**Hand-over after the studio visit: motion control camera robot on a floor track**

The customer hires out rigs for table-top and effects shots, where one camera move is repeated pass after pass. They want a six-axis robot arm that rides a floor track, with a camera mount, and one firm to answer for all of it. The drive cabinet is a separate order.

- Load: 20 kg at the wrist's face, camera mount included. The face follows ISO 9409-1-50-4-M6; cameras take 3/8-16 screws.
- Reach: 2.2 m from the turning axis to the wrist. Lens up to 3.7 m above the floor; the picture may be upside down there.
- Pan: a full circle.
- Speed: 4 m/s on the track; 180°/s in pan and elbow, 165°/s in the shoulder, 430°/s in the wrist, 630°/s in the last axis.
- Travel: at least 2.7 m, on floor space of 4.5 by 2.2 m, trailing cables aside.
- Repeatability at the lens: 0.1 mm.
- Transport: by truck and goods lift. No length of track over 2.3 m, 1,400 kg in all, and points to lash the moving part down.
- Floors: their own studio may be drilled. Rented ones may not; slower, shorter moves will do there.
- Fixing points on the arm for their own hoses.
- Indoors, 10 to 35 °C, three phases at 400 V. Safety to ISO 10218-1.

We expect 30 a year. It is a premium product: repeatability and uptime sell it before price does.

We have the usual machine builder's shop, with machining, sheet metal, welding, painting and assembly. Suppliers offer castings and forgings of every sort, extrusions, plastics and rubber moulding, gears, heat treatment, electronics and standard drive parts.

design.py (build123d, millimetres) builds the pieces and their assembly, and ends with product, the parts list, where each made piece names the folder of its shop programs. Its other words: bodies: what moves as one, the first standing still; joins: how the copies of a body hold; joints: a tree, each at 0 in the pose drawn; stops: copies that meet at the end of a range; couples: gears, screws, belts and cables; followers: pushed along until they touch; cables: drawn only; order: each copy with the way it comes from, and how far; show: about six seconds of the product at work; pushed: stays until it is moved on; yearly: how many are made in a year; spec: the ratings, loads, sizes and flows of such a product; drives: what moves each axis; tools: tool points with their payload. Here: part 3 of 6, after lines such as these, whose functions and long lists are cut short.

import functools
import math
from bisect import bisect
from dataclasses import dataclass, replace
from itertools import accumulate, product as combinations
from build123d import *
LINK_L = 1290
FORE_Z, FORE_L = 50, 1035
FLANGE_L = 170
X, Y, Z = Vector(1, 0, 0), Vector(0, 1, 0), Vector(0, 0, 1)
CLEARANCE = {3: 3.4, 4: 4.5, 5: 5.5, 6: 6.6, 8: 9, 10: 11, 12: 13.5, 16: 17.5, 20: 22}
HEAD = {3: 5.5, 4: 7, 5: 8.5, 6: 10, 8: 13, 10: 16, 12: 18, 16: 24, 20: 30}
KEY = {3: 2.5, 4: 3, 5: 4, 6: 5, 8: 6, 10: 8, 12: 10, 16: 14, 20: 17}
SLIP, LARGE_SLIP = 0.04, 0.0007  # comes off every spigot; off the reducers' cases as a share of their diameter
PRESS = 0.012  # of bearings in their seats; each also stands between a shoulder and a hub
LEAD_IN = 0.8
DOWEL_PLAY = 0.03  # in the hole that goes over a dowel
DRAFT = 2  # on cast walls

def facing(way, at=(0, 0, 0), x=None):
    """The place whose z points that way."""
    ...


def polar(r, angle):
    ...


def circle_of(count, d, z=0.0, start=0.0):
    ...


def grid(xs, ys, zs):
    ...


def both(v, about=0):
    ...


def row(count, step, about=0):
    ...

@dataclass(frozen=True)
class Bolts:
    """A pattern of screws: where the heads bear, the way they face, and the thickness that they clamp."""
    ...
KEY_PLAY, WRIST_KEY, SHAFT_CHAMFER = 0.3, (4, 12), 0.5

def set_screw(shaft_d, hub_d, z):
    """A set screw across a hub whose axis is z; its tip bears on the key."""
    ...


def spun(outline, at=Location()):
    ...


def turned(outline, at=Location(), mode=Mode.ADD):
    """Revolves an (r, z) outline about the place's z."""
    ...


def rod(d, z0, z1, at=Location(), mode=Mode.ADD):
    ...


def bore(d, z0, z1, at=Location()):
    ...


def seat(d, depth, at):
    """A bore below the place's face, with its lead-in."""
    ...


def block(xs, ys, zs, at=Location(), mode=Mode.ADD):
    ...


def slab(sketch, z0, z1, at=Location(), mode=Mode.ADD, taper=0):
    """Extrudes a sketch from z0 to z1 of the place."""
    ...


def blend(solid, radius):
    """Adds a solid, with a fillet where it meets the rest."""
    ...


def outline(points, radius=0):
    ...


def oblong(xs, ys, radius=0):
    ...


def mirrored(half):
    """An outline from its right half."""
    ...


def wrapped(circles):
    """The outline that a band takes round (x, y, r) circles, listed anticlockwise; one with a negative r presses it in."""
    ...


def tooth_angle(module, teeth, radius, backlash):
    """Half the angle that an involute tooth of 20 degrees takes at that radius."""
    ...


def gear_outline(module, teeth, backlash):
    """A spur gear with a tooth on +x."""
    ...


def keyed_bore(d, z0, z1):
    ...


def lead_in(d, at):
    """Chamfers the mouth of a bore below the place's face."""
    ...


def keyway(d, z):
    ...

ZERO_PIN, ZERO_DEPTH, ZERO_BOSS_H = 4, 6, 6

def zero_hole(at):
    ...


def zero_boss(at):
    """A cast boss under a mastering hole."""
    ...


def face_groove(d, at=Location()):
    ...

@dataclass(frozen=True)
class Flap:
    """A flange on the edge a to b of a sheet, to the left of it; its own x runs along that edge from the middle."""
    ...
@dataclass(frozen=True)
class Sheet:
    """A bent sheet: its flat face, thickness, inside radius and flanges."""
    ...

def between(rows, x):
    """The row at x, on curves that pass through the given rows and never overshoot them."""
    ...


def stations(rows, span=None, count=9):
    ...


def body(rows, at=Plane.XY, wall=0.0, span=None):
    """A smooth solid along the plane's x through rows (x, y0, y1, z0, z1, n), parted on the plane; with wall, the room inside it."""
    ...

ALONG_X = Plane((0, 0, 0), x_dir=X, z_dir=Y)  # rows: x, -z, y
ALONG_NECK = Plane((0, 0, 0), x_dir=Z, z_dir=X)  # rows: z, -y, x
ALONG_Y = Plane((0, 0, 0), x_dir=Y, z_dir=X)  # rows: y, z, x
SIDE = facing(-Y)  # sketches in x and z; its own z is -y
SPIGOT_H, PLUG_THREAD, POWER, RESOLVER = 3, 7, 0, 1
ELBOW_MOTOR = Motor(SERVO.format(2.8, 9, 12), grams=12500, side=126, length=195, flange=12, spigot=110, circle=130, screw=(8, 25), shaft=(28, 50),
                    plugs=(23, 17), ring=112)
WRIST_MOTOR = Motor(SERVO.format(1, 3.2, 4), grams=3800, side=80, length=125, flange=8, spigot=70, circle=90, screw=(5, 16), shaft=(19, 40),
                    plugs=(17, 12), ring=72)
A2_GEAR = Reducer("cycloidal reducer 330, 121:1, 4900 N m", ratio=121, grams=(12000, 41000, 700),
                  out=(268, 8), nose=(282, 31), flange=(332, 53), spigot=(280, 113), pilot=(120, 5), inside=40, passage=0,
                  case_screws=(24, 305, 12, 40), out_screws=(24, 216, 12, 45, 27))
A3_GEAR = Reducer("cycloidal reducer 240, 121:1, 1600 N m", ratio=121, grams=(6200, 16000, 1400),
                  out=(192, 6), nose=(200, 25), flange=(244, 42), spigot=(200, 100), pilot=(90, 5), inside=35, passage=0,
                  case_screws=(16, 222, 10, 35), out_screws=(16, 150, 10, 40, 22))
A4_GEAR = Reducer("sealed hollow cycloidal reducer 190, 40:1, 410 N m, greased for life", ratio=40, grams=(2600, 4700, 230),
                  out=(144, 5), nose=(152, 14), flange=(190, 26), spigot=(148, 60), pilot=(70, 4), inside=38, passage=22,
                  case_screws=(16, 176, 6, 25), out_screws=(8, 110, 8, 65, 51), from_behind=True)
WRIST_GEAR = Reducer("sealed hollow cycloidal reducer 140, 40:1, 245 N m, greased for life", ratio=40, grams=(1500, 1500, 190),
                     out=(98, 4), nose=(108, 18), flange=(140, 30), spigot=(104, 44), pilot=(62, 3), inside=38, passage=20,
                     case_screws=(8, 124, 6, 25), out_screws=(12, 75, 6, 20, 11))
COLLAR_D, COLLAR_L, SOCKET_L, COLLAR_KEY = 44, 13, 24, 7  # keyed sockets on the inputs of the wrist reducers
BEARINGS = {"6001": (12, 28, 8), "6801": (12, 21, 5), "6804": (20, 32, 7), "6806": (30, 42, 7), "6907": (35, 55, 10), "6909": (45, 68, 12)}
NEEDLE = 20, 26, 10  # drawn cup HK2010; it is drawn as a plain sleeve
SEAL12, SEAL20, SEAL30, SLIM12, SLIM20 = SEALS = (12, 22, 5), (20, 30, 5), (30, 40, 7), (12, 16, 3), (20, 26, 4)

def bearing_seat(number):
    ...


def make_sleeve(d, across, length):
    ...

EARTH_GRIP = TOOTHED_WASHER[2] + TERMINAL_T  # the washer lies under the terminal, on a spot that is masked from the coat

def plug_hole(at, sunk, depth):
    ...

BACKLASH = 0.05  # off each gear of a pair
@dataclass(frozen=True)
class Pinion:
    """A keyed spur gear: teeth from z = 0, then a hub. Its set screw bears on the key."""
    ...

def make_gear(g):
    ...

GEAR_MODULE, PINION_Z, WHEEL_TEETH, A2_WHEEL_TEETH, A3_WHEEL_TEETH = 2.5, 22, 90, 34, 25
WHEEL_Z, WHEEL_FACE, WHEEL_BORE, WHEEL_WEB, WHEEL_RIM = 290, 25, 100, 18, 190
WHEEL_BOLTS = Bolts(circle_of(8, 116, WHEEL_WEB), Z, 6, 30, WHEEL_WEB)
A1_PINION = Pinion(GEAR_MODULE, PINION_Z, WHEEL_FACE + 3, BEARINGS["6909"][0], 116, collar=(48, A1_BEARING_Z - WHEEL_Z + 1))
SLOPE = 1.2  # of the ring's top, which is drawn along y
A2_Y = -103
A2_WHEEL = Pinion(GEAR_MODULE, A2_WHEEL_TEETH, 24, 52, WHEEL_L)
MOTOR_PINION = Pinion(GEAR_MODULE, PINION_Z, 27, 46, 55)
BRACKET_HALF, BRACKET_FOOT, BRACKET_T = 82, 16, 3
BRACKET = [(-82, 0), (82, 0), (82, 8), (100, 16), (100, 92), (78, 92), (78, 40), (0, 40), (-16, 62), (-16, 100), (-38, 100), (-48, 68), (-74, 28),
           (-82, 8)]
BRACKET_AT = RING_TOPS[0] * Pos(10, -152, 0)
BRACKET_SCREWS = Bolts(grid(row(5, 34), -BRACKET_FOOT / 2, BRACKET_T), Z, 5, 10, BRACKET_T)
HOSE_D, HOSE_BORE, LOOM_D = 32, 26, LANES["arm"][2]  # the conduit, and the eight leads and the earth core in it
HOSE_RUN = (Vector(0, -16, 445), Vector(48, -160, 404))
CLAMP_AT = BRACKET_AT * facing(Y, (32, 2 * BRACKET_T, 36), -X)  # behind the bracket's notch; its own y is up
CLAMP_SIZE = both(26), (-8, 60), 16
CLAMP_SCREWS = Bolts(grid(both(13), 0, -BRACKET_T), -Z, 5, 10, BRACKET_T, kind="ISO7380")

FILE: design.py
def a1_wheel_outline():
    tip, r, c = GEAR_MODULE * (WHEEL_TEETH + 2) / 2, WHEEL_BORE / 2, LEAD_IN
    return [(r + c, 0), (tip, 0), (tip, WHEEL_FACE), (WHEEL_RIM / 2 + 3, WHEEL_FACE), (WHEEL_RIM / 2, WHEEL_WEB), (r + c, WHEEL_WEB),
            (r, WHEEL_WEB - c), (r, c)]


def make_a1_wheel():
    with BuildPart() as wheel:
        slab(gear_outline(GEAR_MODULE, WHEEL_TEETH, BACKLASH), 0, WHEEL_FACE)
        profile = a1_wheel_outline()
        turned([(0, 0), profile[0], *profile[:2:-1], (0, WHEEL_FACE)], mode=Mode.SUBTRACT)
        WHEEL_BOLTS.clear()
    return wheel.part


def make_a1_pinion():
    return make_gear(A1_PINION)


def make_motor_pinion():
    return make_gear(MOTOR_PINION)


def make_a2_wheel():
    return make_gear(A2_WHEEL)


def hose_bracket_sheet():
    with BuildSketch() as upright:
        add(outline(BRACKET))
        fillet(upright.vertices().filter_by_position(Axis.Y, 10, 200), 8)
    return Sheet(oblong(both(BRACKET_HALF), (-BRACKET_FOOT, 0)), BRACKET_T, BRACKET_T,
                 (Flap((-BRACKET_HALF, 0), (BRACKET_HALF, 0), 90, upright.sketch),))


def make_hose_bracket():
    with BuildPart() as bracket:
        hose_bracket_sheet().fold()
        BRACKET_SCREWS.clear()
        CLAMP_SCREWS.at(BRACKET_AT.inverse() * CLAMP_AT).clear()
    return bracket.part


def make_hose_clamp():
    # Its two halves and rubber liner are one solid
    (xs, ys, t), (start, end) = CLAMP_SIZE, HOSE_RUN
    with BuildPart() as clamp:
        slab(oblong(xs, ys, 6), 0, t)
        bore(HOSE_D, 0, 2 * (end - start).length, CLAMP_AT.inverse() * facing(end - start, start))
        CLAMP_SCREWS.tap()
    return clamp.part


# ================================================================ link arm
A3_Y = -195
# along the link: x, half width, and y of the inner face, of the edges and of the ridge
LINK_ROWS = [(-150, 134, -112, -168, -182), (0, 134, -112, -226, -246), (150, 114, -118, -276, -296), (300, 102, -146, -306, -330),
             (500, 93, -180, -336, -362),
             (750, 84, -204, -356, -384), (950, 76, -218, -362, -388), (1100, 78, -224, -348, -372), (1200, 91, -216, -320, -340),
             (LINK_L, 104, -204, -288, -304), (1410, 104, -204, -240, -250)]
LINK_WALL, LINK_CHAMFER = 17, 14
HUBS = [(0, A2_Y, 292, 22), (LINK_L, A3_Y, 220, 30)]  # x, face, diameter, length
SCOOPS = [[(0, 0, 122), (62, 0, 92)], [(LINK_L - 48, 0, 70), (LINK_L, 0, 93)]]
SCOOP_STEP = 16
SCOOP_FLOORS = [A2_Y - A2_GEAR.out_bolts.grip, A3_Y - A3_GEAR.out_bolts.grip]
HUB_CAPS = [(188, 12), (124, 10)]
VEE_HALF, VEE_DEPTH = 30, 20
PAD_SIZE, PAD_POINT, PAD_XS = (46, 110), 16, (232, 1068)
BOSS_D, BOSS_XS, BOSS_Z = 30, (552, 668), 62
LINK_OUTPUTS = [Pos(0, A2_Y, 0) * SIDE, Pos(LINK_L, A3_Y, 0) * SIDE]
LINK_BOLTS = [replace(g.out_bolts, sunk=2, washers=True).at(p) for g, p in zip((A2_GEAR, A3_GEAR), LINK_OUTPUTS)]
PAD_YS = [round(between(LINK_ROWS, x)[4]) - 8 for x in PAD_XS]
BOSS_YS = [round(between(LINK_ROWS, x)[3]) - 22 for x in BOSS_XS]
LINK_THREADS = [*(Bolts(grid(x, y, both(16)), -Y, 8, 12, 0) for x, y in zip(PAD_XS, PAD_YS)),
                *(Bolts(grid(x, y, both(BOSS_Z)), -Y, 8, 12, 0) for x, y in zip(BOSS_XS, BOSS_YS)),
                Bolts(grid(180, -300, both(28)), -Y, 10, 10, 0)]
LINK_ZEROS = [facing(Z, (x, face - 9, d / 2)) for x, face, d, _ in HUBS]
# The earth core leaves the hose in the shoulder's holder, and goes slack round its post to a spot face on the hub's cap
LINK_EARTH_AT, LINK_EARTH_SPOT = Pos(-20, SCOOP_FLOORS[0] - 8, -40) * SIDE * Rot(0, 0, -115), 40
LINK_EARTH = Bolts([(0, -6, EARTH_GRIP)], Z, 6, 12, EARTH_GRIP)
# A holder on either axis clamps the hose, and swivels with the loop outside. Between them the hose lies in the link's hollow
# as an open coil, whose 70 mm of slack let them swivel
COIL_SPAN, COIL_R, COIL_PITCH = (185, 1110), 22, 280
HOLDER_POSTS, HOLDER_STUD = (135, 72), 12
HOLDER_THREADS = [Bolts([(x, floor - 2 - h, 0)], -Y, 10, HOLDER_STUD, 0) for (x, *_), floor, (_, h) in zip(HUBS, SCOOP_FLOORS, HUB_CAPS)]


def link_side(inset=0.0):
    """The link seen along its axes."""
    flank = [(r[0], r[1] - inset) for r in LINK_ROWS if 0 <= r[0] <= LINK_L]
    with BuildSketch() as side:
        with BuildLine():
            for s in (1, -1):
                Spline(*((x, s * w) for x, w in flank), tangents=((1, -s * 0.05), (1, s * 0.05)))
            for (x, w), way in ((flank[0], -1), (flank[-1], 1)):
                ThreePointArc((x, w), (x + way * (w + (3 if way > 0 else 2)), 0), (x, -w))
        make_face()
    return side.sketch


def link_roof(inset=0.0, span=None):
    """The faceted section of the link, wider than its sides; with an inset, the section of its hollow."""
    wires = []
    for x, w, inner, edge, ridge in stations(LINK_ROWS, span, 17):
        wide, fall = w + 20, (edge - ridge) / w
        bevel = LINK_CHAMFER + inset / 2
        crown = [(ridge + inset, 0)] if not inset else [(ridge + inset + VEE_DEPTH + 2, 0), (ridge + inset + VEE_DEPTH + 3, 0.6 * w)]
        shoulder = inner - inset - 0.035 * w
        foot = shoulder - 0.6 * (bevel + 20)
        eave = min(ridge + 1.05 * inset + fall * wide + (6 if inset else 0), foot - 3)
        half = [(inner - inset, 0), (shoulder, w - bevel), (foot, wide), (eave, wide), *crown[::-1]]
        wires.append(Wire.make_polygon([(x, y, z) for y, z in half] + [(x, y, -z) for y, z in half[-2:0:-1]]))
    return Solid.make_loft(wires)

@functools.cache
def link_outside():
    with BuildPart() as link:
        slab(link_side(), 80, 420, SIDE)
        add(link_roof(), mode=Mode.INTERSECT)
        for x, face, d, length in HUBS:
            turned([(0, 0), (d / 2 - 2, 0), (d / 2, -2), (d / 2, 3 - length), (d / 2 - 3, -length), (0, -length)], facing(Y, (x, face, 0)))
    return link.part


@functools.cache
def link_vee():
    rows = stations(LINK_ROWS, PAD_XS)
    return Solid.make_loft([Wire.make_polygon([(x, ridge + VEE_DEPTH, 0), (x, ridge - 2, 2 * VEE_HALF), (x, ridge - 2, -2 * VEE_HALF)])
                            for x, *_, ridge in rows])


@functools.cache
def link_pads():
    """Pads and bosses for a customer's hoses."""
    w, h = (size / 2 for size in PAD_SIZE)
    shape = outline(mirrored([(0, -h), (w, PAD_POINT - h), (w, h - PAD_POINT), (0, h)]), 6)
    pads = [Solid.extrude(shape.face().moved(Pos(x, y, 0) * SIDE), Y * 30) for x, y in zip(PAD_XS, PAD_YS)]
    return pads + [spun([(0, 0), (BOSS_D / 2 - 2, 0), (BOSS_D / 2, -4), (BOSS_D / 2 + 2, -24), (0, -24)], p) for bolts in LINK_THREADS[2:4]
                   for p in bolts.places]


@functools.cache
def link_room():
    with BuildPart() as room:
        slab(link_side(LINK_WALL), 80, 420, SIDE)
        add(link_roof(LINK_WALL, (128, LINK_L - 100)), mode=Mode.INTERSECT)
        for circles, floor, (x, *_), (d, h) in zip(SCOOPS, SCOOP_FLOORS, HUBS, HUB_CAPS):
            slab(wrapped(circles), SCOOP_STEP - floor, 400, SIDE)
            rod(2 * max(r for *_, r in circles), 2 - floor, SCOOP_STEP - floor, Pos(x, 0, 0) * SIDE)
            turned([(0, 0), (d / 2, 0), (d / 2 - 2, 0.4 * h), (0.35 * d, 0.7 * h), (20, h), (0, h)], Pos(x, floor - 2, 0) * SIDE, Mode.SUBTRACT)
    return room.part


def link_vents():
    """Holes in the inner wall, in line with the threads of the pads and bosses."""
    return [((x, round(between(LINK_ROWS, x)[2]) + 2, z), bolts) for bolts in LINK_THREADS[:4] for x, _, z in bolts.seats]


def make_link_arm():
    with BuildPart() as link:
        add(link_outside())
        add(link_vee(), mode=Mode.SUBTRACT)
        add(link_pads())
        add(link_room(), mode=Mode.SUBTRACT)
        for g, (x, face, *_), bolts in zip((A2_GEAR, A3_GEAR), HUBS, LINK_BOLTS):
            seat(g.pilot[0], g.pilot[1] + 1, facing(Y, (x, face, 0)))
            bolts.clear()
        for bolts in (*LINK_THREADS, *HOLDER_THREADS):
            bolts.tap()
        for spot, bolts in link_vents():
            bore(bolts.core, spot[1], bolts.seats[0][1], facing(Y, (spot[0], 0, spot[2])))
        bore(LINK_EARTH_SPOT, 0, HUB_CAPS[0][1], LINK_EARTH_AT)
        LINK_EARTH.at(LINK_EARTH_AT).tap()
        for place in LINK_ZEROS:
            zero_hole(place)
    return link.part


def make_hose_holder(post):
    """Its ring lies along x, opens to take the hose, grips it in its corrugations, and swivels on the post."""
    # The ring's two halves and the post are one solid
    r = HOSE_D / 2
    with BuildPart() as holder:
        turned([(0, -HOLDER_STUD), (5, -HOLDER_STUD), (5, 0), (11, 0), (11, 8), (7, 12), (7, post - r - 2), (0, post - r - 2)])
        turned([(r + 2, -8), (r + 5, -8), (r + 7, -3), (r + 7, 3), (r + 5, 8), (r + 2, 8), (r, 2), (r, -2)], facing(X, (0, 0, post)))
    return holder.part


# ================================================================ elbow
A3_AT = Pos(0, A3_Y, 0) * SIDE
BARREL_FACE = A3_Y + A3_GEAR.flange[1]
BARREL = [(124, BARREL_FACE), (125, -140), (130, 0), (127, 40), (112, 62), (90, 70)]
A3_FLOOR, A3_WALL, A3_SEAL = A3_Y + A3_GEAR.length + 3, 17, (A3_GEAR.inside, 47, 7)
# The A3 spur stage runs in an oil case of its own, half in the housing's pad and half in a cover that carries the motor.
A3_PAD_Y, A3_CASE_Y, A3_COVER_T, A3_COVER_FLOOR = 106, 82, 37, 20
A3_MOTOR_Y, A3_MOTOR_Z, A3_WHEEL_Y = A3_PAD_Y + A3_COVER_T, GEAR_MODULE * (PINION_Z + A3_WHEEL_TEETH) / 2, A3_CASE_Y + 2
A3_BEARING_Y = A3_CASE_Y - BEARINGS["6907"][2]
A3_MOTOR_AT = facing(-Y, (0, A3_MOTOR_Y, A3_MOTOR_Z), Z)  # the cover is drawn in it: its own x is up
A3_COVER, A3_CASE = ((-110, 74), both(68)), [(-A3_MOTOR_Z, 0, 38), (0, 0, 34)]
A3_COVER_SCREWS = Bolts([*grid(62, both(26), 11), *grid(-92, both(46), 11)], -Z, 8, 40, A3_COVER_T - 11, sunk=11)
A3_COVER_PLUGS = [(facing(-Z, spot), 0, A3_COVER_FLOOR) for spot in grid(-78, both(18), 0)]
CASE_DOWEL, CASE_DOWEL_DEPTH = (6, 16), 9  # two locate each gear case's cover, in holes that are reamed with the bearing seats
A3_DOWELS = [Pos(x, y, A3_COVER_T) for x, y in ((-62, 54), (22, -56))]
A3_WHEEL = replace(A2_WHEEL, teeth=A3_WHEEL_TEETH)
A3_WHEEL_AT = facing(Y, (0, A3_WHEEL_Y, 0), Z)
A3_PINION_AT = facing(Y, (0, A3_WHEEL_Y - 1, A3_MOTOR_Z), -Z) * Rot(0, 0, 180 / PINION_Z)
A4_X, ELBOW_BACK, BULKHEAD = 285, -132, 22
NOSE_FACE = A4_X - A4_GEAR.flange[1]
NOSE = [(86, 176), (95, 196), (95, NOSE_FACE)]
A4_AT = facing(X, (A4_X, 0, 0), Z)
# x, the section's top and bottom as -z, its sides as y, fullness
ELBOW_ROWS = [(ELBOW_BACK, -144, 62, -86, 106, 4.5), (-60, -142, 96, -90, 100, 4), (30, -141, 116, -94, 94, 3.4), (110, -141, 108, -96, 90, 3),
              (165, -141, 68, -92, 89, 2.5), (200, -140, 40, -90, 90, 2)]
ELBOW_WALL = 11
KEEL = [(-95, -60), (-80, -146), (196, -146), (204, -84), (236, -36), (100, 0)]
KEEL_T = 30
RIB_XS, RIB_W, RIB_TOP, RIB_HALF = (-104, 158), 22, 170, 62
PORT_X, PORT_Z, PORT_SIZE, PORT_Y, PORT_HOLE = 160, 80, (80, 76), -104, 36
PORT_AT = Pos(PORT_X, PORT_Y, PORT_Z) * SIDE
PORT_T, GLAND_D, GLAND_PITCH = 6, 32, 1.5
PORT_SCREWS = Bolts(grid(both(30), both(28), PORT_T), Z, 5, 16, PORT_T)
# A stand under the cover's lower screws holds the hose in front of its gland
STAND_T, STAND_HALF, STAND_POST, STAND_REACH = 3, 37, 45, 60
STAND_AT = PORT_AT * Pos(0, 0, PORT_T)
STAND_SCREWS = Bolts([(x, y, STAND_T) for x, y, _ in PORT_SCREWS.seats if y < 0], Z, 5, 20, STAND_T + PORT_T)
STAND_HOLDER = facing(Y, (0, -STAND_POST, STAND_REACH), Z)
# The leads of A3 to A6 run unbroken from the connector box to their motors' plugs. Power and resolver leads leave the housing
# by a gland each, whose seal has a hole for every lead
OUTLET_BOSS, OUTLET_THREAD, OUTLET_L = 50, 12, 24
OUTLETS = {piece: (facing(Y, (-94, A3_PAD_Y, z), X), d) for piece, d, z in zip(("Resolver gland", "Power gland"), (25, 32), both(27, A3_MOTOR_Z))}
OUTLET_HOLES = {"Power gland": [(*polar(6, 90), 10), *((*polar(7.5, a), 7) for a in (-10, -90, -170))],
                "Resolver gland": [(*polar(5, a), 6) for a in (225, 135, 45, -45)]}  # x, y and diameter for A3 to A6
DIMPLE, DIMPLE_DEPTH = [(124, -44), (166, -40), (106, -84)], 5
GUSSET = [(-60, (110, 166), (10, 32)), (-148, (110, 127), (15, 27))]  # under the hose's port: y, and the x and z of its root and its tip
ELBOW_PLUG = facing(Z, (0, -118, 122)), 8, 26

ELBOW_ZEROS = [facing(Z, (0, BARREL_FACE + 10, BARREL[1][0])), facing(Z, (NOSE_FACE - 14, 0, FORE_Z + NOSE[1][0]))]

# The wrist drive: three motors plug into the bell, where spur gears in oil turn three shafts that run one in another
SHAFT4, SHAFT5, SHAFT6 = (30, 22), (20, 14), (12, 0)
# Two bushes steady the A6 shaft. They are pushed into the A5 shaft's raw bore, centred on a mandrel, and fixed with retaining compound
# through a hole in its wall, so that the only running fit is their turned bore on the ground shaft.
BUSH_L, BUSH_PLAY, BUSH_GAP, BUSH_FEED = 15, 0.06, 0.2, 2
SEAT_STOCK, SEAT_RUN_OUT, DRILL_CONE = 0.5, 0.5, 0.3  # the seats in the tubes' ends are drilled undersize, then ground
A4_SEAL_X = ELBOW_BACK + BEARINGS["6806"][2]
SHIELD, SHIELD_X = (32, 35, 318), A4_SEAL_X + SEAL30[2] + 1  # keeps the leads off the shafts
SHIELD_SEAT, SHIELD_BOSS = SHIELD[1] + SLIP, (54, 40)
PULLEY_TEETH, BELT_PITCH, PULLEY_L, BELT_W, BELT_T, BELT_Z = 32, 5, 14, 9, 1.7, 7.5  # 5MGT
PULLEY_R = PULLEY_TEETH * BELT_PITCH / math.pi / 2 - 0.57
WRIST_MODULE, WRIST_PINION_TEETH, WRIST_WHEEL_TEETH, WRIST_FACE, WRIST_WHEEL_L, A4_WHEEL_L = 2, 30, 40, 8, 19, 31
LONG_PINION = Pinion(WRIST_MODULE, WRIST_PINION_TEETH, WRIST_FACE, 36, 45, WRIST_MOTOR.shaft[0])
SHORT_PINION = replace(LONG_PINION, length=27)
WRIST_WHEELS = [Pinion(WRIST_MODULE, WRIST_WHEEL_TEETH, WRIST_FACE, d + 14, length, d, nosed=True)
                for (d, _), length in zip((SHAFT4, SHAFT5, SHAFT6), (A4_WHEEL_L, WRIST_WHEEL_L, WRIST_WHEEL_L))]
WHEEL_XS = [ELBOW_BACK - A4_WHEEL_L - x for x in (0, 2, WRIST_WHEEL_L + 3)]  # their toothed ends
HUB_WAYS = 1, -1, -1
MOTOR_R = WRIST_MODULE * (WRIST_PINION_TEETH + WRIST_WHEEL_TEETH) / 2
MOTOR_ANGLES = [k * 360 / WRIST_WHEEL_TEETH for k in (4.5, -4.5, -13.5)]  # whole teeth apart, so that a pinion slides past the other wheels
MOTOR_SPOTS = [polar(MOTOR_R, a) for a in MOTOR_ANGLES]
BELL_FLOOR, BELL_SEAT, BELL_RECESS, BELL_OPENING = 19, 13, 38, LONG_PINION.tip + 2
# The A6 shaft's rear bearing floats in the bell, and a wave spring pushes the shaft on to its locating bearing in the wrist.
# The spring is drawn as a plain ring of its fitted height
WAVE_SPRING = 22, 27.8, 2
BELL_BEARING = BEARINGS["6001"][1] + 0.02, BEARINGS["6001"][2] + WAVE_SPRING[2]
BELL_L = ELBOW_BACK - WHEEL_XS[2] + WRIST_WHEEL_L + BELL_SEAT
BELL_AT = facing(X, (ELBOW_BACK - BELL_L, 0, 0))  # its own x is y, and its own y is z
BELL_OUTLINE, BELL_R = ((-84, 104), (-110, 92)), 30
BELL_SCREWS = Bolts([(*p, 26) for p in ((-56, 62), (-68, 6), (-4, 76), (94, 0), (16, -97))], -Z, 6, 70, BELL_L - 26, sunk=26)
BELL_DOWELS = [Pos(x, y, BELL_L) for x, y in ((-66, 34), (66, -92))]
BELL_PLUGS = [(facing(way, (spot[0], y, BELL_L - 30)), 0, 18) for way, spot, y in zip((-Y, Y), MOTOR_SPOTS[2::-2], BELL_OUTLINE[1])]
WRIST_MOTORS = [Pos(*p, 0) * Rot(0, 0, turn) for p, turn in zip(MOTOR_SPOTS, (-90, -90, 180))]
BELL_ROOM = [(*MOTOR_SPOTS[0], 34), (0, 0, 45), (*MOTOR_SPOTS[2], 34), (*MOTOR_SPOTS[1], 34)]
FORE_AT = Pos(0, 0, FORE_Z)


@functools.cache
def elbow_outside():
    with BuildPart() as elbow:
        add(body(ELBOW_ROWS, ALONG_X))
        blend(spun([(0, BARREL_FACE), *BARREL, (0, BARREL[-1][1])], facing(Y)), 5)
        blend(spun([(0, NOSE[0][1]), *NOSE, (0, NOSE_FACE)], FORE_AT * facing(X)), 5)
        add(Solid.extrude_taper(outline(DIMPLE, 4).face().moved(Pos(0, -30, 0) * SIDE), -Y * 90, -DRAFT) - body(ELBOW_ROWS, ALONG_X, DIMPLE_DEPTH),
            mode=Mode.SUBTRACT)
        slab(oblong(*((a - 4, b + 4) for a, b in A3_COVER), 16), A3_MOTOR_Y - 20, A3_COVER_T, A3_MOTOR_AT, taper=DRAFT)
        loft([oblong(xs, zs, 3).moved(Pos(0, y, 0) * SIDE) for y, xs, zs in GUSSET])
        for place, _ in OUTLETS.values():
            turned([(0, 0), (OUTLET_BOSS / 2, 0), (OUTLET_BOSS / 2 + 1.5, -30), (0, -30)], place)
        slab(oblong(both(PORT_SIZE[0] / 2 + 4, PORT_X), both(PORT_SIZE[1] / 2 + 4, PORT_Z), 16), 2, -PORT_Y, SIDE, taper=DRAFT)
        for s in (1, -1):
            slab(outline(KEEL, 8), 0, s * KEEL_T / 2, SIDE, taper=3)
            for x in RIB_XS:
                slab(oblong(both(RIB_W / 2 + 1, x), (100, RIB_TOP), 5), 0, s * RIB_HALF, SIDE, taper=1.5)
    return elbow.part


@functools.cache
def elbow_room():
    with BuildPart() as room:
        add(body(ELBOW_ROWS, ALONG_X, ELBOW_WALL, (ELBOW_BACK + BULKHEAD, 190)))
        block((-200, 250), (-200, A3_FLOOR + A3_WALL), both(200), mode=Mode.SUBTRACT)
        block((-200, 250), (A3_PAD_Y - 30, 200), both(200), mode=Mode.SUBTRACT)
        slab(wrapped([(x, y, r + 12) for x, y, r in A3_CASE]), 0, A3_MOTOR_Y - A3_BEARING_Y + A3_SEAL[2] + 5, A3_MOTOR_AT, Mode.SUBTRACT)
        bore(SHIELD_BOSS[0], ELBOW_BACK, ELBOW_BACK + SHIELD_BOSS[1], FORE_AT * facing(X))
        rod(A4_GEAR.spigot[0] - 8, 170, NOSE_FACE, FORE_AT * facing(X))
    return room.part


@functools.cache
def barrel_room():
    r = A3_GEAR.spigot[0] / 2
    with BuildPart() as room:
        turned([(0, BARREL_FACE), (r - 4, BARREL_FACE), (r - 4, BARREL_FACE + 20), (r + 3, BARREL_FACE + 24), (r + 3, A3_FLOOR - 3), (r, A3_FLOOR),
                (0, A3_FLOOR)], facing(Y))
    return room.part


def elbow_dowels():
    """On the pad, then on the rear face; each looks into the housing."""
    return [*(A3_MOTOR_AT * place for place in A3_DOWELS), *(FORE_AT * BELL_AT * place for place in BELL_DOWELS)]


def make_elbow_housing():
    with BuildPart() as elbow:
        add(elbow_outside())
        add([elbow_room(), barrel_room()], mode=Mode.SUBTRACT)
        seat(A3_GEAR.spigot[0], 24, Pos(0, BARREL_FACE, 0) * SIDE)
        seat(*A3_SEAL[1:], Pos(0, A3_FLOOR, 0) * SIDE)
        bore(A3_GEAR.inside + 3, A3_FLOOR, A3_CASE_Y, facing(Y))
        slab(wrapped(A3_CASE), 0, A3_MOTOR_Y - A3_CASE_Y, A3_MOTOR_AT, Mode.SUBTRACT)
        seat(*bearing_seat("6907"), facing(Y, (0, A3_CASE_Y, 0)))
        seat(*A3_SEAL[1:], facing(Y, (0, A3_BEARING_Y, 0)))
        seat(A4_GEAR.spigot[0], A4_GEAR.length - A4_GEAR.flange[1] + 2, FORE_AT * facing(X, (NOSE_FACE, 0, 0)))
        back = FORE_AT * facing(-X, (ELBOW_BACK, 0, 0))
        seat(*bearing_seat("6806"), back)
        bore(SEAL30[1], 0, ELBOW_BACK - A4_SEAL_X - SEAL30[2], back)
        bore(SHIELD_SEAT, 0, -SHIELD_BOSS[1] - 1, back)
        bore(PORT_HOLE, 0, -60, PORT_AT)
        for place, d in OUTLETS.values():
            bore(d, 0, -45, place)
        for bolts in (A3_GEAR.case_bolts.at(A3_AT), A3_COVER_SCREWS.at(A3_MOTOR_AT), A4_GEAR.case_bolts.at(FORE_AT * A4_AT),
                      BELL_SCREWS.at(FORE_AT * BELL_AT), PORT_SCREWS.at(PORT_AT)):
            bolts.tap()
        for place in elbow_dowels():
            bore(CASE_DOWEL[0], 0, CASE_DOWEL_DEPTH, place)
        plug_hole(*ELBOW_PLUG)
        for place in ELBOW_ZEROS:
            zero_hole(place)
    return elbow.part


def make_a3_cover():
    with BuildPart() as cover:
        slab(oblong(*A3_COVER, 12), 0, A3_COVER_T)
        slab(wrapped(A3_CASE), A3_COVER_FLOOR, A3_COVER_T, mode=Mode.SUBTRACT)
        bore(MOTOR_PINION.tip + 4, 0, A3_COVER_FLOOR)
        seat(ELBOW_MOTOR.spigot, SPIGOT_H + 1, facing(-Z))
        ELBOW_MOTOR.bolts.tap()
        A3_COVER_SCREWS.clear()
        for place in A3_DOWELS:
            bore(CASE_DOWEL[0] + DOWEL_PLAY, 0, -CASE_DOWEL_DEPTH, place)
        for plug in A3_COVER_PLUGS:
            plug_hole(*plug)
    return cover.part


def make_port_cover():
    with BuildPart() as cover:
        with BuildSketch():
            RectangleRounded(*PORT_SIZE, 12)
            Circle(GLAND_D / 2, mode=Mode.SUBTRACT)
        extrude(amount=PORT_T)
        PORT_SCREWS.clear()
    return cover.part


def make_hose_gland():
    r, hole = HOSE_D / 2 + 0.2, HOSE_BORE / 2
    with BuildPart() as gland:
        turned([(hole, -PORT_T), (GLAND_D / 2, -PORT_T), (GLAND_D / 2, 0), (24, 0), (24, 10), (22, 18), (r + 4, 22), (r, 22), (r, 4), (hole, 4)])
    return gland.part


def hose_stand_sheet():
    """Its upright goes round the gland."""
    floor, top, half = STAND_T - STAND_POST, -21, STAND_HALF
    with BuildSketch() as upright:
        add(oblong(both(half), (floor, top)))
        Circle(26, mode=Mode.SUBTRACT)
    reach = STAND_REACH - 2 * STAND_T
    with BuildSketch() as shelf:
        add(outline(mirrored([(half, 0), (half, 8), (12, reach + 14)])))
        with Locations((0, reach)):
            Circle(CLEARANCE[10] / 2, mode=Mode.SUBTRACT)
    return Sheet(upright.sketch, STAND_T, STAND_T, (Flap((half, floor), (-half, floor), 90, shelf.sketch),))


def make_hose_stand():
    with BuildPart() as stand:
        hose_stand_sheet().fold()
        STAND_SCREWS.clear()
    return stand.part


def make_lead_gland(piece):
    # Body, seal and cap nut are one solid
    r = OUTLETS[piece][1] / 2
    with BuildPart() as gland:
        turned([(0, -OUTLET_THREAD), (r, -OUTLET_THREAD), (r, 0), (r + 4, 0), (r + 4, OUTLET_L - 5), (r, OUTLET_L), (0, OUTLET_L)])
        for x, y, d in OUTLET_HOLES[piece]:
            bore(d, -OUTLET_THREAD, OUTLET_L, Pos(x, y, 0))
    return gland.part


def make_a3_wheel():
    return make_gear(A3_WHEEL)


def make_shaft_shield():
    return make_sleeve(*SHIELD)


def make_motor_bell():
    with BuildPart() as bell:
        slab(oblong(*BELL_OUTLINE, BELL_R), 0, BELL_L)
        slab(wrapped(BELL_ROOM), BELL_FLOOR, BELL_L, mode=Mode.SUBTRACT)
        bore(BELL_RECESS, BELL_SEAT, BELL_FLOOR)
        seat(*BELL_BEARING, Pos(0, 0, BELL_SEAT))
        for at in WRIST_MOTORS:
            seat(WRIST_MOTOR.spigot, SPIGOT_H + 1, at * Rot(180, 0, 0))
            bore(BELL_OPENING, 0, BELL_FLOOR, at)
            WRIST_MOTOR.bolts.at(at).tap()
        BELL_SCREWS.clear()
        for place in BELL_DOWELS:
            bore(CASE_DOWEL[0] + DOWEL_PLAY, 0, -CASE_DOWEL_DEPTH, place)
        for plug in BELL_PLUGS:
            plug_hole(*plug)
    return bell.part


def make_long_pinion():
    return make_gear(LONG_PINION)


def make_short_pinion():
    return make_gear(SHORT_PINION)


def make_a4_wheel():
    return make_gear(WRIST_WHEELS[0])


def make_a5_wheel():
    return make_gear(WRIST_WHEELS[1])


def make_a6_wheel():
    return make_gear(WRIST_WHEELS[2])


def pulley_screw(d):
    return set_screw(d, 2 * PULLEY_R, BELT_Z)


def make_pulley(d, flanged):
    with BuildPart() as pulley:
        with BuildSketch(Plane.XY.offset(2.5)):
            Circle(PULLEY_R)
            with PolarLocations(PULLEY_R - 0.6, PULLEY_TEETH):
                Circle(1.55, mode=Mode.SUBTRACT)
        extrude(amount=10)
        for z0, z1 in ((1, 2.5), (12.5, PULLEY_L)):
            rod(2 * PULLEY_R + (5 if flanged else -5), z0, z1)
        rod(d + 3.4, 0, 1)
        keyed_bore(d, 0, PULLEY_L)
        lead_in(d, facing(-Z))
        pulley_screw(d).tap()
    return pulley.part


def make_belt(k):
    x, z = ROLLERS[k]
    with BuildPart() as belt:
        with BuildSketch(Plane.XY.offset(BELT_Z - BELT_W / 2)):
            for out, mode in ((BELT_T, Mode.ADD), (0, Mode.SUBTRACT)):
                add(wrapped([(0, 0, PULLEY_R + out), (-LAY_XS[k], 0, PULLEY_R + out), (-x, z, out - BELT_T - ROLLER_D / 2)]), mode=mode)
        extrude(amount=BELT_W)
    return belt.part


def roller_race(gap):
    r, middle = TENSIONER_HUB / 2 + gap, TENSIONER_L / 2
    return [(r, 0.5), (r, middle - 1 - gap), (r + 1, middle), (r, middle + 1 + gap), (r, TENSIONER_L - 0.5)]


def make_tensioner_hub():
    """Its screw is off centre: a key in the hexagon socket beside it swings the roller into the belt, and the screw clamps it there."""
    with BuildPart() as hub:
        turned([(0, 0), (TENSIONER_HUB / 2, 0), *roller_race(0), (TENSIONER_HUB / 2, TENSIONER_L), (0, TENSIONER_L)])
        bore(6.4, 0, TENSIONER_L, Pos(-TENSIONER_THROW, 0, 0))
        bore(HEAD[6] + 0.5, TENSIONER_GRIP, TENSIONER_L, Pos(-TENSIONER_THROW, 0, 0))
        with BuildSketch(Plane.XY.offset(TENSIONER_L)), Locations((TENSIONER_THROW + 1.5, 0)):
            RegularPolygon(KEY[6] / 2, 6, major_radius=False, rotation=30)
        extrude(amount=-6, mode=Mode.SUBTRACT)
    return hub.part


def make_tensioner_roller():
    race = roller_race(0.03)
    with BuildPart() as roller:
        turned([*race, (ROLLER_D / 2, race[-1][1]), (ROLLER_D / 2, race[0][1])])
    return roller.part


def make_tensioner_post():
    return make_sleeve(*TENSIONER_POST)


# ================================================================ forearm and wrist
HEAD_X, HEAD_FRONT = -300, -158
SEAM_X = FORE_L + HEAD_X
FOREARM_L = SEAM_X - A4_X
FOREARM = [(78, 0), (82, 4), (81, 120), (76, 290), (73, 370), (75, FOREARM_L - 20), (75, FOREARM_L)]
FOREARM_ROOM = [(28, 0), (28, 22), (60, 26), (72, 40), (72, 120), (67, 280), (44, 340), (44, FOREARM_L - 26), (36, FOREARM_L - 18)]
FOREARM_SPIGOT, SEAM_RING = (96, 6), 104
FOREARM_ZERO = facing(X, (FOREARM[1][0] + ZERO_BOSS_H, 0, 20))
POCKET_W, POCKET_L, POCKET_FLOOR, POCKET_END = 34, 76, 53, 12
SEAM_BOLTS = Bolts(circle_of(6, 125, FOREARM_L - POCKET_END), -Z, 8, 25, POCKET_END)

MITRE_MODULE, MITRE_TEETH, MITRE_FACE, MITRE_BACK = 2, 22, 9, 36
MITRE_KEY, MITRE_PLAY = MITRE_BACK - 8, 0.05
MITRES = {"Mitre gear 12": (12, "right"), "Mitre gear 12 left": (12, "left"), "Mitre gear 20": (20, "left")}  # each pair has one of either hand
MITRE_SHIM = SHAFT6[0] + 0.1, 16, 4  # ground to suit, like the mitre spacer, to set a gear's mounting distance from its bearing
LAY_XS, BELT_LENGTHS = (-243, -193), (650, 550)
A5_Y = 26
A5_AT = Pos(0, A5_Y, 0) * SIDE
FORK_FACE, FORK_Y, FORK_RIM, FORK_R = A5_Y + WRIST_GEAR.flange[1], 76, 116, 86
BELT_YS = 84, 99
# Each belt has its own eccentric roller, whose throw takes up 1.5 mm of its length either way. The A6 one stands on a post
ROLLER_D, ROLLERS = 28, [(-122, 18.5), (-94, 21)]
TENSIONER_HUB, TENSIONER_L, TENSIONER_THROW, TENSIONER_GRIP = 20, 13, 4, 6.5
TENSIONER_POST, TENSIONER_PAD, TENSIONER_Y = (6.4, 14, BELT_YS[1] - BELT_YS[0]), ((-138, -84), (6, 34)), BELT_YS[0] + 1
TENSIONERS = [facing(Y, (x, y + 1, z), X) for (x, z), y in zip(ROLLERS, BELT_YS)]
TENSIONER_SCREWS = [Bolts([(-TENSIONER_THROW, 0, TENSIONER_GRIP)], Z, 6, length, TENSIONER_GRIP + post, through=14).at(place)
                    for place, length, post in zip(TENSIONERS, (16, 30), (0, TENSIONER_POST[2]))]
FORK = [(0, 0, FORK_R), (-262, 30, 34), (-237, 0, 60), (-262, -30, 34)]
BELT_ROOM = [(0, 0, 52), (-262, 25, 21), (-262, -25, 21)]
HEAD_ROWS = [(HEAD_X, -75, 75, -75, 75, 2), (-255, -80, 92, -80, 80, 2.1), (-200, -80, 106, -84, 84, 2.3), (-150, -72, 108, -85, 85, 2.5),
             (-100, -40, 108, -82, 82, 2.6)]
HEAD_ROOM = 44, HEAD_FRONT - 10
# The A6 shaft's mitre gear backs on its locating bearing, in a boss on the head's front wall
HEAD_BEARING_X = LAY_XS[1] + MITRE_BACK + MITRE_SHIM[2]
HEAD_BOSS = [(0, HEAD_FRONT - 4), (24, HEAD_FRONT - 4), (23, HEAD_BEARING_X + 12), (20, HEAD_BEARING_X + 14.5), (0, HEAD_BEARING_X + 15)]
HEAD_NOOK = [(0, HEAD_ROOM[1] - 1), (22, HEAD_ROOM[1] - 1), (22, HEAD_ROOM[1] + 3), (16, HEAD_ROOM[1] + 3), (16, HEAD_BEARING_X - 2),
             (12, HEAD_BEARING_X + 2), (0, HEAD_BEARING_X + 2)]
SCOOP = (-198, HEAD_FRONT + 10), (-64, -6), -50
CARRIER_PLUG = [(x, 0, 25) for x in LAY_XS]
CARRIER_FLANGE, CARRIER_R, CARRIER_BORE = (both(56, sum(LAY_XS) / 2), both(42)), 16, 20
CARRIER_ROOM = [(a - 2, b + 2) for a, b in CARRIER_FLANGE]
CARRIER_SCREWS = Bolts(grid(both(22, sum(LAY_XS) / 2), BELT_YS[0], both(35)), Y, 5, 20, BELT_YS[0] - FORK_Y)
FORK_COVER_T, FORK_COVER_R = 10, 8
FORK_SCREWS = Bolts([(x, FORK_RIM + 4, s * z) for x, z in ((*polar(72, 30),), (*polar(72, 95),), (-140, 62), (-262, 55)) for s in (1, -1)], Y, 5, 14,
                    4, sunk=FORK_COVER_T - 4)
WRIST_PLUGS = [(facing(-Y, (-184, -56, 30)), 30, 30), (facing(-Y, (-183, SCOOP[2], -20)), 0, 16)]
FORK_ZERO = facing(Z, (0, FORK_Y + 12, FORK_R + ZERO_BOSS_H))  # beyond the sweep of the neck
FORK_THREAD = Bolts([(FORK_R, 90, 0)], X, 8, 8, 0).at(Rot(0, 24, 0))  # for a customer's hose clip

SWING_NEAR, SWING_FAR = -112, FORK_FACE - 2
SWING_ROWS = [(SWING_NEAR, -96, 95, -63, 63, 3.6), (-70, -100, 93, -69, 69, 3.1), (0, -93, 90, -79, 79, 2.4), (SWING_FAR, -86, 86, -86, 86, 2)]
SWING_ROOM = [(SWING_NEAR - 30, -78, 78, -46, 46, 3.2), (-70, -78, 78, -52, 52, 2.9), (-20, -74, 76, -60, 60, 2.5),
              (A5_Y - WRIST_GEAR.out_bolts.grip - 2, -68, 70, -62, 62, 2.3)]
A6_Z = WRIST_GEAR.out_bolts.grip + 7 - FLANGE_L
A6_AT = facing(-Z, (0, 0, A6_Z))
NECK_FACE, NECK_D = A6_Z + WRIST_GEAR.flange[1], 148
SWING_NECK = [(NECK_FACE, -74, 74, -74, 74, 2), (-110, -74, 74, -74, 74, 2), (-96, -74, 80, -74, 74, 2.1), (-75, -72, 94, -74, 74, 2.4),
              (-45, -62, 100, -71, 71, 2.7), (-10, -50, 96, -60, 60, 2.8)]
SWING_COVER_T, SWING_RIDGE = 8, 11
SWING_SCREWS = Bolts([(x, SWING_NEAR - 5, z) for x in both(36) for z in (-81, 80)], -Y, 5, 16, 5, sunk=9)
# The lowest of the reducer's holes lies behind the A6 mitre gear, and stays empty
SWING_BOLTS = replace(WRIST_GEAR.out_bolts, sunk=2, seats=sorted(WRIST_GEAR.out_bolts.seats, key=lambda p: round(p[1]))[1:]).at(A5_AT)
SWING_PLUGS = [(facing(-X, (-64, -62, z)), 10, 20) for z in both(22)]
SWING_ZEROS = [facing(Z, (0, SWING_FAR - 14, FORK_R + ZERO_BOSS_H)), facing(-X, (-NECK_D / 2, 0, NECK_FACE + 8))]
SLASHES, SLASH_R, SLASH_DEPTH, SLASH_ANGLE = [(62, -54, 55), (66, -90, 3), (62, -41, -88)], 40, 3, 30  # cast notches on its front
# A cartridge in the neck holds the last mitre gear's bearing and seal. It is drawn down the axis of A6
CARTRIDGE_D, CARTRIDGE_TOP, CARTRIDGE_FLANGE, CARTRIDGE_BORE = 36, MITRE_BACK + MITRE_SHIM[2], (68, 87, 92), 20
CARTRIDGE_SCREWS = Bolts(circle_of(4, 56, CARTRIDGE_FLANGE[2], 45), Z, 4, 12, CARTRIDGE_FLANGE[2] - CARTRIDGE_FLANGE[1])
HUB_RELIEF = 32, 25  # drilled on past the cartridge, so that the gear's hub runs 3 mm clear of the cast floor: diameter, end
DRIVE_AT = facing(-Z, x=-Y)
TOOL_D, TOOL_T = 104, FLANGE_L + A6_Z
TOOL_BORE, TOOL_CIRCLE, TOOL_DOWEL, TOOL_DOWEL_DEPTH = 31.5, 50, (6, 12), 8  # ISO 9409-1-50-4-M6
TOOL_ZERO = facing(-X, (-TOOL_D / 2, 0, TOOL_T / 2))
TOOL_BOLTS = replace(WRIST_GEAR.out_bolts, sunk=7).at(facing(-Z, (0, 0, TOOL_T)))

SHAFT_SPANS = {4: (WHEEL_XS[0], A4_X - A4_GEAR.length - COLLAR_L + SOCKET_L), 5: (WHEEL_XS[1] - WRIST_WHEEL_L, FORE_L + LAY_XS[0] - 18),
               6: (WHEEL_XS[2] - WRIST_WHEEL_L - BEARINGS["6001"][2], FORE_L + HEAD_BEARING_X + BEARINGS["6001"][2])}
BUSH_XS = row(2, (SHAFT_SPANS[6][1] - SHAFT_SPANS[6][0]) / 3, sum(SHAFT_SPANS[6]) / 2)
BUSH_FEEDS = [facing(X, (SHAFT5[0] / 2, 0, x)) for x in BUSH_XS]
NOSE_BEARING_X = SEAM_X + FOREARM_SPIGOT[1]
MITRE_SPACER = SHAFT5[0] + 0.5, 25, FORE_L + LAY_XS[0] - MITRE_BACK - NOSE_BEARING_X
SPACER = SHAFT6[0] + 0.1, 16, BELT_YS[1] - BELT_YS[0]
LAY_SPANS = [(18, y + PULLEY_L + 1) for y in BELT_YS]
LAY_KEYS = [(MITRE_KEY, y + PULLEY_L / 2) for y in BELT_YS]
SLEEVE_SPAN = A5_Y + WRIST_GEAR.length + COLLAR_L - SOCKET_L, BELT_YS[0] + PULLEY_L

SLEEVE_KEYS = SLEEVE_SPAN[0] + SOCKET_L - COLLAR_KEY, LAY_KEYS[0][1]


@functools.cache
def forearm_casting():
    d, h = FOREARM_SPIGOT
    r = (d - SLIP) / 2
    with BuildPart() as forearm:
        turned([(0, 0), *FOREARM, (r, FOREARM_L), (r, FOREARM_L + h - LEAD_IN), (r - LEAD_IN, FOREARM_L + h), (0, FOREARM_L + h)])
        zero_boss(FOREARM_ZERO)
    return forearm.part


def make_forearm():
    with BuildPart() as forearm:
        add(forearm_casting())
        turned([(0, 0), *FOREARM_ROOM, (0, FOREARM_ROOM[-1][1])], mode=Mode.SUBTRACT)
        seat(A4_GEAR.pilot[0], A4_GEAR.pilot[1] + 1, facing(-Z))
        end = FOREARM_L + FOREARM_SPIGOT[1]
        seat(*bearing_seat("6804"), Pos(0, 0, end))
        bore(SEAL20[1], end - BEARINGS["6804"][2] - SEAL20[2], end)
        bore(SHAFT5[0] + 6, FOREARM_L - 30, end)
        face_groove(SEAM_RING, Pos(0, 0, FOREARM_L))
        zero_hole(FOREARM_ZERO)
        for x, y, _ in SEAM_BOLTS.seats:
            slab(pocket_outline(), POCKET_FLOOR, 90, facing(Vector(x, y, 0).normalized(), x=Z), Mode.SUBTRACT)
        SEAM_BOLTS.clear()
        A4_GEAR.out_bolts.tap()
    return forearm.part


def pocket_outline():
    end, half = FOREARM_L - POCKET_END, POCKET_W / 2
    return wrapped([(end - POCKET_L + half, 0, half), (end - 7, 7 - half, 7), (end - 7, half - 7, 7)])


def keyed_shaft(size, span, keys, seats=(), feeds=()):
    """A ground shaft along z with chamfered ends and keyways on +x."""
    (a, b), r, hole, c = span, size[0] / 2, size[1] / 2, SHAFT_CHAMFER
    with BuildPart() as shaft:
        turned([(hole, a), (r - c, a), (r, a + c), (r, b - c), (r - c, b), (hole, b)])
        for z in keys:
            keyway(size[0], z)
        for d, depth, end in seats:
            drill, floor = round(d) - SEAT_STOCK, -depth - SEAT_RUN_OUT
            turned([(0, 0), (d / 2, 0), (d / 2, -depth), (drill / 2, -depth), (drill / 2, floor), (0, floor - DRILL_CONE * drill)], end, Mode.SUBTRACT)
        for place in feeds:
            bore(BUSH_FEED, 0, -r, place)
    return shaft.part


def shaft_keys(k):
    """Under the wheel, and under the reducer's collar or the mitre gear."""
    front = {4: SHAFT_SPANS[4][1] - SOCKET_L + COLLAR_KEY, 5: FORE_L + LAY_XS[0] - MITRE_KEY, 6: FORE_L + LAY_XS[1] + MITRE_KEY}
    return WHEEL_XS[k - 4] + HUB_WAYS[k - 4] * WRIST_WHEELS[k - 4].key_z, front[k]


def tube_seats(k):
    """The A4 shaft has a needle bearing in each end and a seal behind the rear one; the A5 shaft has a seal in each end."""
    a, b = SHAFT_SPANS[k]
    d, rear, front = (NEEDLE[1], NEEDLE[2] + SLIM20[2], NEEDLE[2]) if k == 4 else (SLIM12[1], SLIM12[2], SLIM12[2])
    return [(d - PRESS, rear, facing(-Z, (0, 0, a))), (d - PRESS, front, Pos(0, 0, b))]


def make_a4_shaft():
    return keyed_shaft(SHAFT4, SHAFT_SPANS[4], shaft_keys(4), tube_seats(4))


def make_a5_shaft():
    return keyed_shaft(SHAFT5, SHAFT_SPANS[5], shaft_keys(5), tube_seats(5), BUSH_FEEDS)


def make_a6_shaft():
    return keyed_shaft(SHAFT6, SHAFT_SPANS[6], shaft_keys(6))


def make_needle_bearing():
    d, across, width = NEEDLE
    return make_sleeve(d + SLIP, across, width)


def bush_outline():
    r, out, end = (SHAFT6[0] + BUSH_PLAY) / 2, (SHAFT5[1] - BUSH_GAP) / 2, BUSH_L / 2
    return [(r + 0.4, -end), (out, -end), (out, end), (r + 0.4, end), (r, end - 1.5), (r, 1.5 - end)]


def make_bush_12():
    with BuildPart() as bush:
        turned(bush_outline())
    return bush.part


def make_short_lay_shaft():
    return keyed_shaft(SHAFT6, LAY_SPANS[0], LAY_KEYS[0])


def make_lay_shaft():
    return keyed_shaft(SHAFT6, LAY_SPANS[1], LAY_KEYS[1])


def input_sleeve_outline():
    (a, b), r, (across, width), c = SLEEVE_SPAN, SHAFT4[0] / 2 - 0.01, bearing_seat("6801"), 0.5
    return [(8.5, a), (r - c, a), (r, a + c), (r, b - c), (r - c, b), (across / 2 + c, b), (across / 2, b - c), (across / 2, b - width),
            (8.5, b - width)]


def make_input_sleeve():
    with BuildPart() as sleeve:
        turned(input_sleeve_outline())
        for z in SLEEVE_KEYS:
            keyway(SHAFT4[0], z)
    return sleeve.part


A6_SHAFT_END = -(A6_Z + WRIST_GEAR.length + COLLAR_L - SOCKET_L)
FLANGE_SHAFT_KEYS = [(SHAFT6[0], MITRE_KEY), (SHAFT4[0], A6_SHAFT_END - SOCKET_L + COLLAR_KEY)]


def flange_shaft_outline():
    """Its thin end is induction-hardened and plunge-ground for the bearing and the seal's lip."""
    r, big, end, c = SHAFT6[0] / 2 - 0.005, SHAFT4[0] / 2 - 0.01, A6_SHAFT_END, 0.5
    step = CARTRIDGE_TOP + BEARINGS["6001"][2] + SEAL12[2] + 2
    return [(0, 18), (r - c, 18), (r, 18 + c), (r, step), (9, step + 3), (9, end - SOCKET_L - 2), (big - 1, end - SOCKET_L - 2),
            (big, end - SOCKET_L - 1), (big, end - c), (big - c, end), (0, end)]


def make_flange_shaft():
    with BuildPart() as shaft:
        turned(flange_shaft_outline())
        for d, z in FLANGE_SHAFT_KEYS:
            keyway(d, z)
    return shaft.part


def cartridge_outline():
    (d, a, b), (across, width), r, top, c = CARTRIDGE_FLANGE, bearing_seat("6001"), (CARTRIDGE_D - SLIP) / 2, CARTRIDGE_TOP, LEAD_IN
    seal, hole = top + width + SEAL12[2], CARTRIDGE_BORE / 2
    return [(r - c, top), (r, top + c), (r, a), (d / 2, a), (d / 2, b), (hole, b), (hole, seal), (SEAL12[1] / 2, seal),
            (SEAL12[1] / 2, top + width + c), (SEAL12[1] / 2 + c, top + width), (across / 2, top + width), (across / 2, top + c), (across / 2 + c, top)]


def make_mitre_cartridge():
    with BuildPart() as cartridge:
        turned(cartridge_outline())
        CARTRIDGE_SCREWS.clear()
    return cartridge.part


def mitre_screw(d):
    return set_screw(d, d + 14, MITRE_BACK - 6)


def make_mitre_gear(d):
    """Its cone's apex is the origin, and a tooth lies on +x."""
    # The curved zerol teeth are drawn straight
    cone, m, teeth = MITRE_MODULE * MITRE_TEETH / math.sqrt(2), MITRE_MODULE, MITRE_TEETH * math.sqrt(2)
    small = 1 - MITRE_FACE / cone
    spot = lambda high, side, f: Vector((cone + high) / math.sqrt(2), side, (cone - high) / math.sqrt(2)) * f
    flank = [(r * math.cos(a) - cone, r * math.sin(a)) for r in (cone - 1.6 * m, cone - 0.8 * m, cone, cone + 0.5 * m, cone + m)
             for a in [tooth_angle(m, teeth, r, MITRE_PLAY)]]
    tooth = Solid.make_loft([Wire.make_polygon([spot(h, s * w, f) for s in (1, -1) for h, w in flank[::s]]) for f in (small, 1)], ruled=True)
    toe, heel, back = spot(-1.25 * m, 0, small), spot(-1.25 * m, 0, 1), spot(-2.2 * m, 0, 1)
    inner = spot(-2.2 * m, 0, small)
    with BuildPart() as gear:
        turned([(0, inner.Z), (inner.X, inner.Z), (toe.X, toe.Z), (heel.X, heel.Z), (back.X, back.Z), (d / 2 + 7, back.Z),
                (d / 2 + 7, MITRE_BACK - 1), (d / 2 + 1.7, MITRE_BACK - 1), (d / 2 + 1.7, MITRE_BACK), (0, MITRE_BACK)])
        add([tooth.moved(Rot(0, 0, 360 * k / MITRE_TEETH)) for k in range(MITRE_TEETH)])
        keyed_bore(d, 0, MITRE_BACK)
        lead_in(d, Pos(0, 0, MITRE_BACK))
        lead_in(d, facing(-Z, (0, 0, inner.Z)))
        mitre_screw(d).tap()
    return gear.part


@functools.cache
def wrist_outside():
    with BuildPart() as wrist:
        add(body(HEAD_ROWS))
        slab(wrapped(FORK), -FORK_RIM, -24, SIDE)
        for z in both(100):
            slab(oblong((HEAD_FRONT, 200), (-200, FORK_Y), FORK_Y - 30), 0, z, mode=Mode.SUBTRACT, taper=-SLOPE)
        rod(2 * FORK_R, FORK_FACE, FORK_Y + 4, facing(Y))
        turned(HEAD_BOSS, facing(X))
        zero_boss(FORK_ZERO)
    return wrist.part


def belt_room(stock=0):
    with BuildPart() as room:
        slab(wrapped(BELT_ROOM), -FORK_RIM, 1 - BELT_YS[0], SIDE)
        slab(oblong(*TENSIONER_PAD, 8), -TENSIONER_Y - stock, 0, SIDE, Mode.SUBTRACT)
    return room.part


def make_wrist_body():
    with BuildPart() as wrist:
        add(wrist_outside())
        rear = facing(-X, (HEAD_X, 0, 0))
        bore(2 * HEAD_ROOM[0], 0, HEAD_X - HEAD_ROOM[1], rear)
        seat(FOREARM_SPIGOT[0], FOREARM_SPIGOT[1] + 1, rear)
        turned(HEAD_NOOK, facing(X), Mode.SUBTRACT)
        across, width = bearing_seat("6001")
        bore(across, HEAD_BEARING_X - 1, HEAD_BEARING_X + width, facing(X))
        bore(20, HEAD_BEARING_X, HEAD_BEARING_X + width + 1, facing(X))
        add(belt_room(), mode=Mode.SUBTRACT)
        slab(oblong(*CARRIER_ROOM, CARRIER_R + 2), -FORK_RIM, -FORK_Y, SIDE, Mode.SUBTRACT)
        slab(wrapped(CARRIER_PLUG), -FORK_Y, -25, SIDE, Mode.SUBTRACT)
        seat(WRIST_GEAR.spigot[0], WRIST_GEAR.length - WRIST_GEAR.flange[1] + 1, Pos(0, FORK_FACE, 0) * SIDE)
        bore(2 * PULLEY_R + 10, FORK_FACE, FORK_RIM, facing(Y))
        slab(oblong(*SCOOP[:2], 10), -SCOOP[2], 100, SIDE, Mode.SUBTRACT)
        for bolts in (SEAM_BOLTS.at(Pos(-FORE_L, 0, 0) * A4_AT), WRIST_GEAR.case_bolts.at(A5_AT), CARRIER_SCREWS, FORK_SCREWS, FORK_THREAD,
                      *TENSIONER_SCREWS):
            bolts.tap()
        for plug in WRIST_PLUGS:
            plug_hole(*plug)
        zero_hole(FORK_ZERO)
    return wrist.part


def make_bevel_carrier():
    across, width = bearing_seat("6001")
    with BuildPart() as carrier:
        slab(wrapped([(x, y, r - SLIP) for x, y, r in CARRIER_PLUG]), -FORK_Y, -MITRE_BACK, SIDE)
        slab(oblong(*CARRIER_FLANGE, CARRIER_R), -BELT_YS[0], -FORK_Y, SIDE)
        for x in LAY_XS:
            bore(CARRIER_BORE, MITRE_BACK, BELT_YS[0], facing(Y, (x, 0, 0)))
            seat(across, width, facing(-Y, (x, MITRE_BACK, 0)))
            seat(*SEAL12[1:], facing(-Y, (x, MITRE_BACK + width, 0)))
            seat(across, width, facing(Y, (x, BELT_YS[0], 0)))
        CARRIER_SCREWS.clear()
    return carrier.part


def make_fork_cover():
    with BuildPart() as cover:
        slab(wrapped(FORK), -FORK_RIM - FORK_COVER_T, -FORK_RIM, SIDE)
        fillet(cover.edges().group_by(Axis.Y)[-1], FORK_COVER_R)
        FORK_SCREWS.clear()
    return cover.part


@functools.cache
def swing_outside():
    with BuildPart() as swing:
        add(body(SWING_ROWS, ALONG_Y))
        add(body(SWING_NECK, ALONG_NECK))
        rod(2 * FORK_R + 5, SWING_FAR, 100, facing(Y), Mode.SUBTRACT)
        zero_boss(SWING_ZEROS[0])
        for x, y, z in SLASHES:
            turned([(0, -SLASH_R), (SLASH_R, 0), (0, SLASH_R)], Pos(x + SLASH_R - SLASH_DEPTH, y, z) * Rot(-SLASH_ANGLE, 0, 0), Mode.SUBTRACT)
    return swing.part
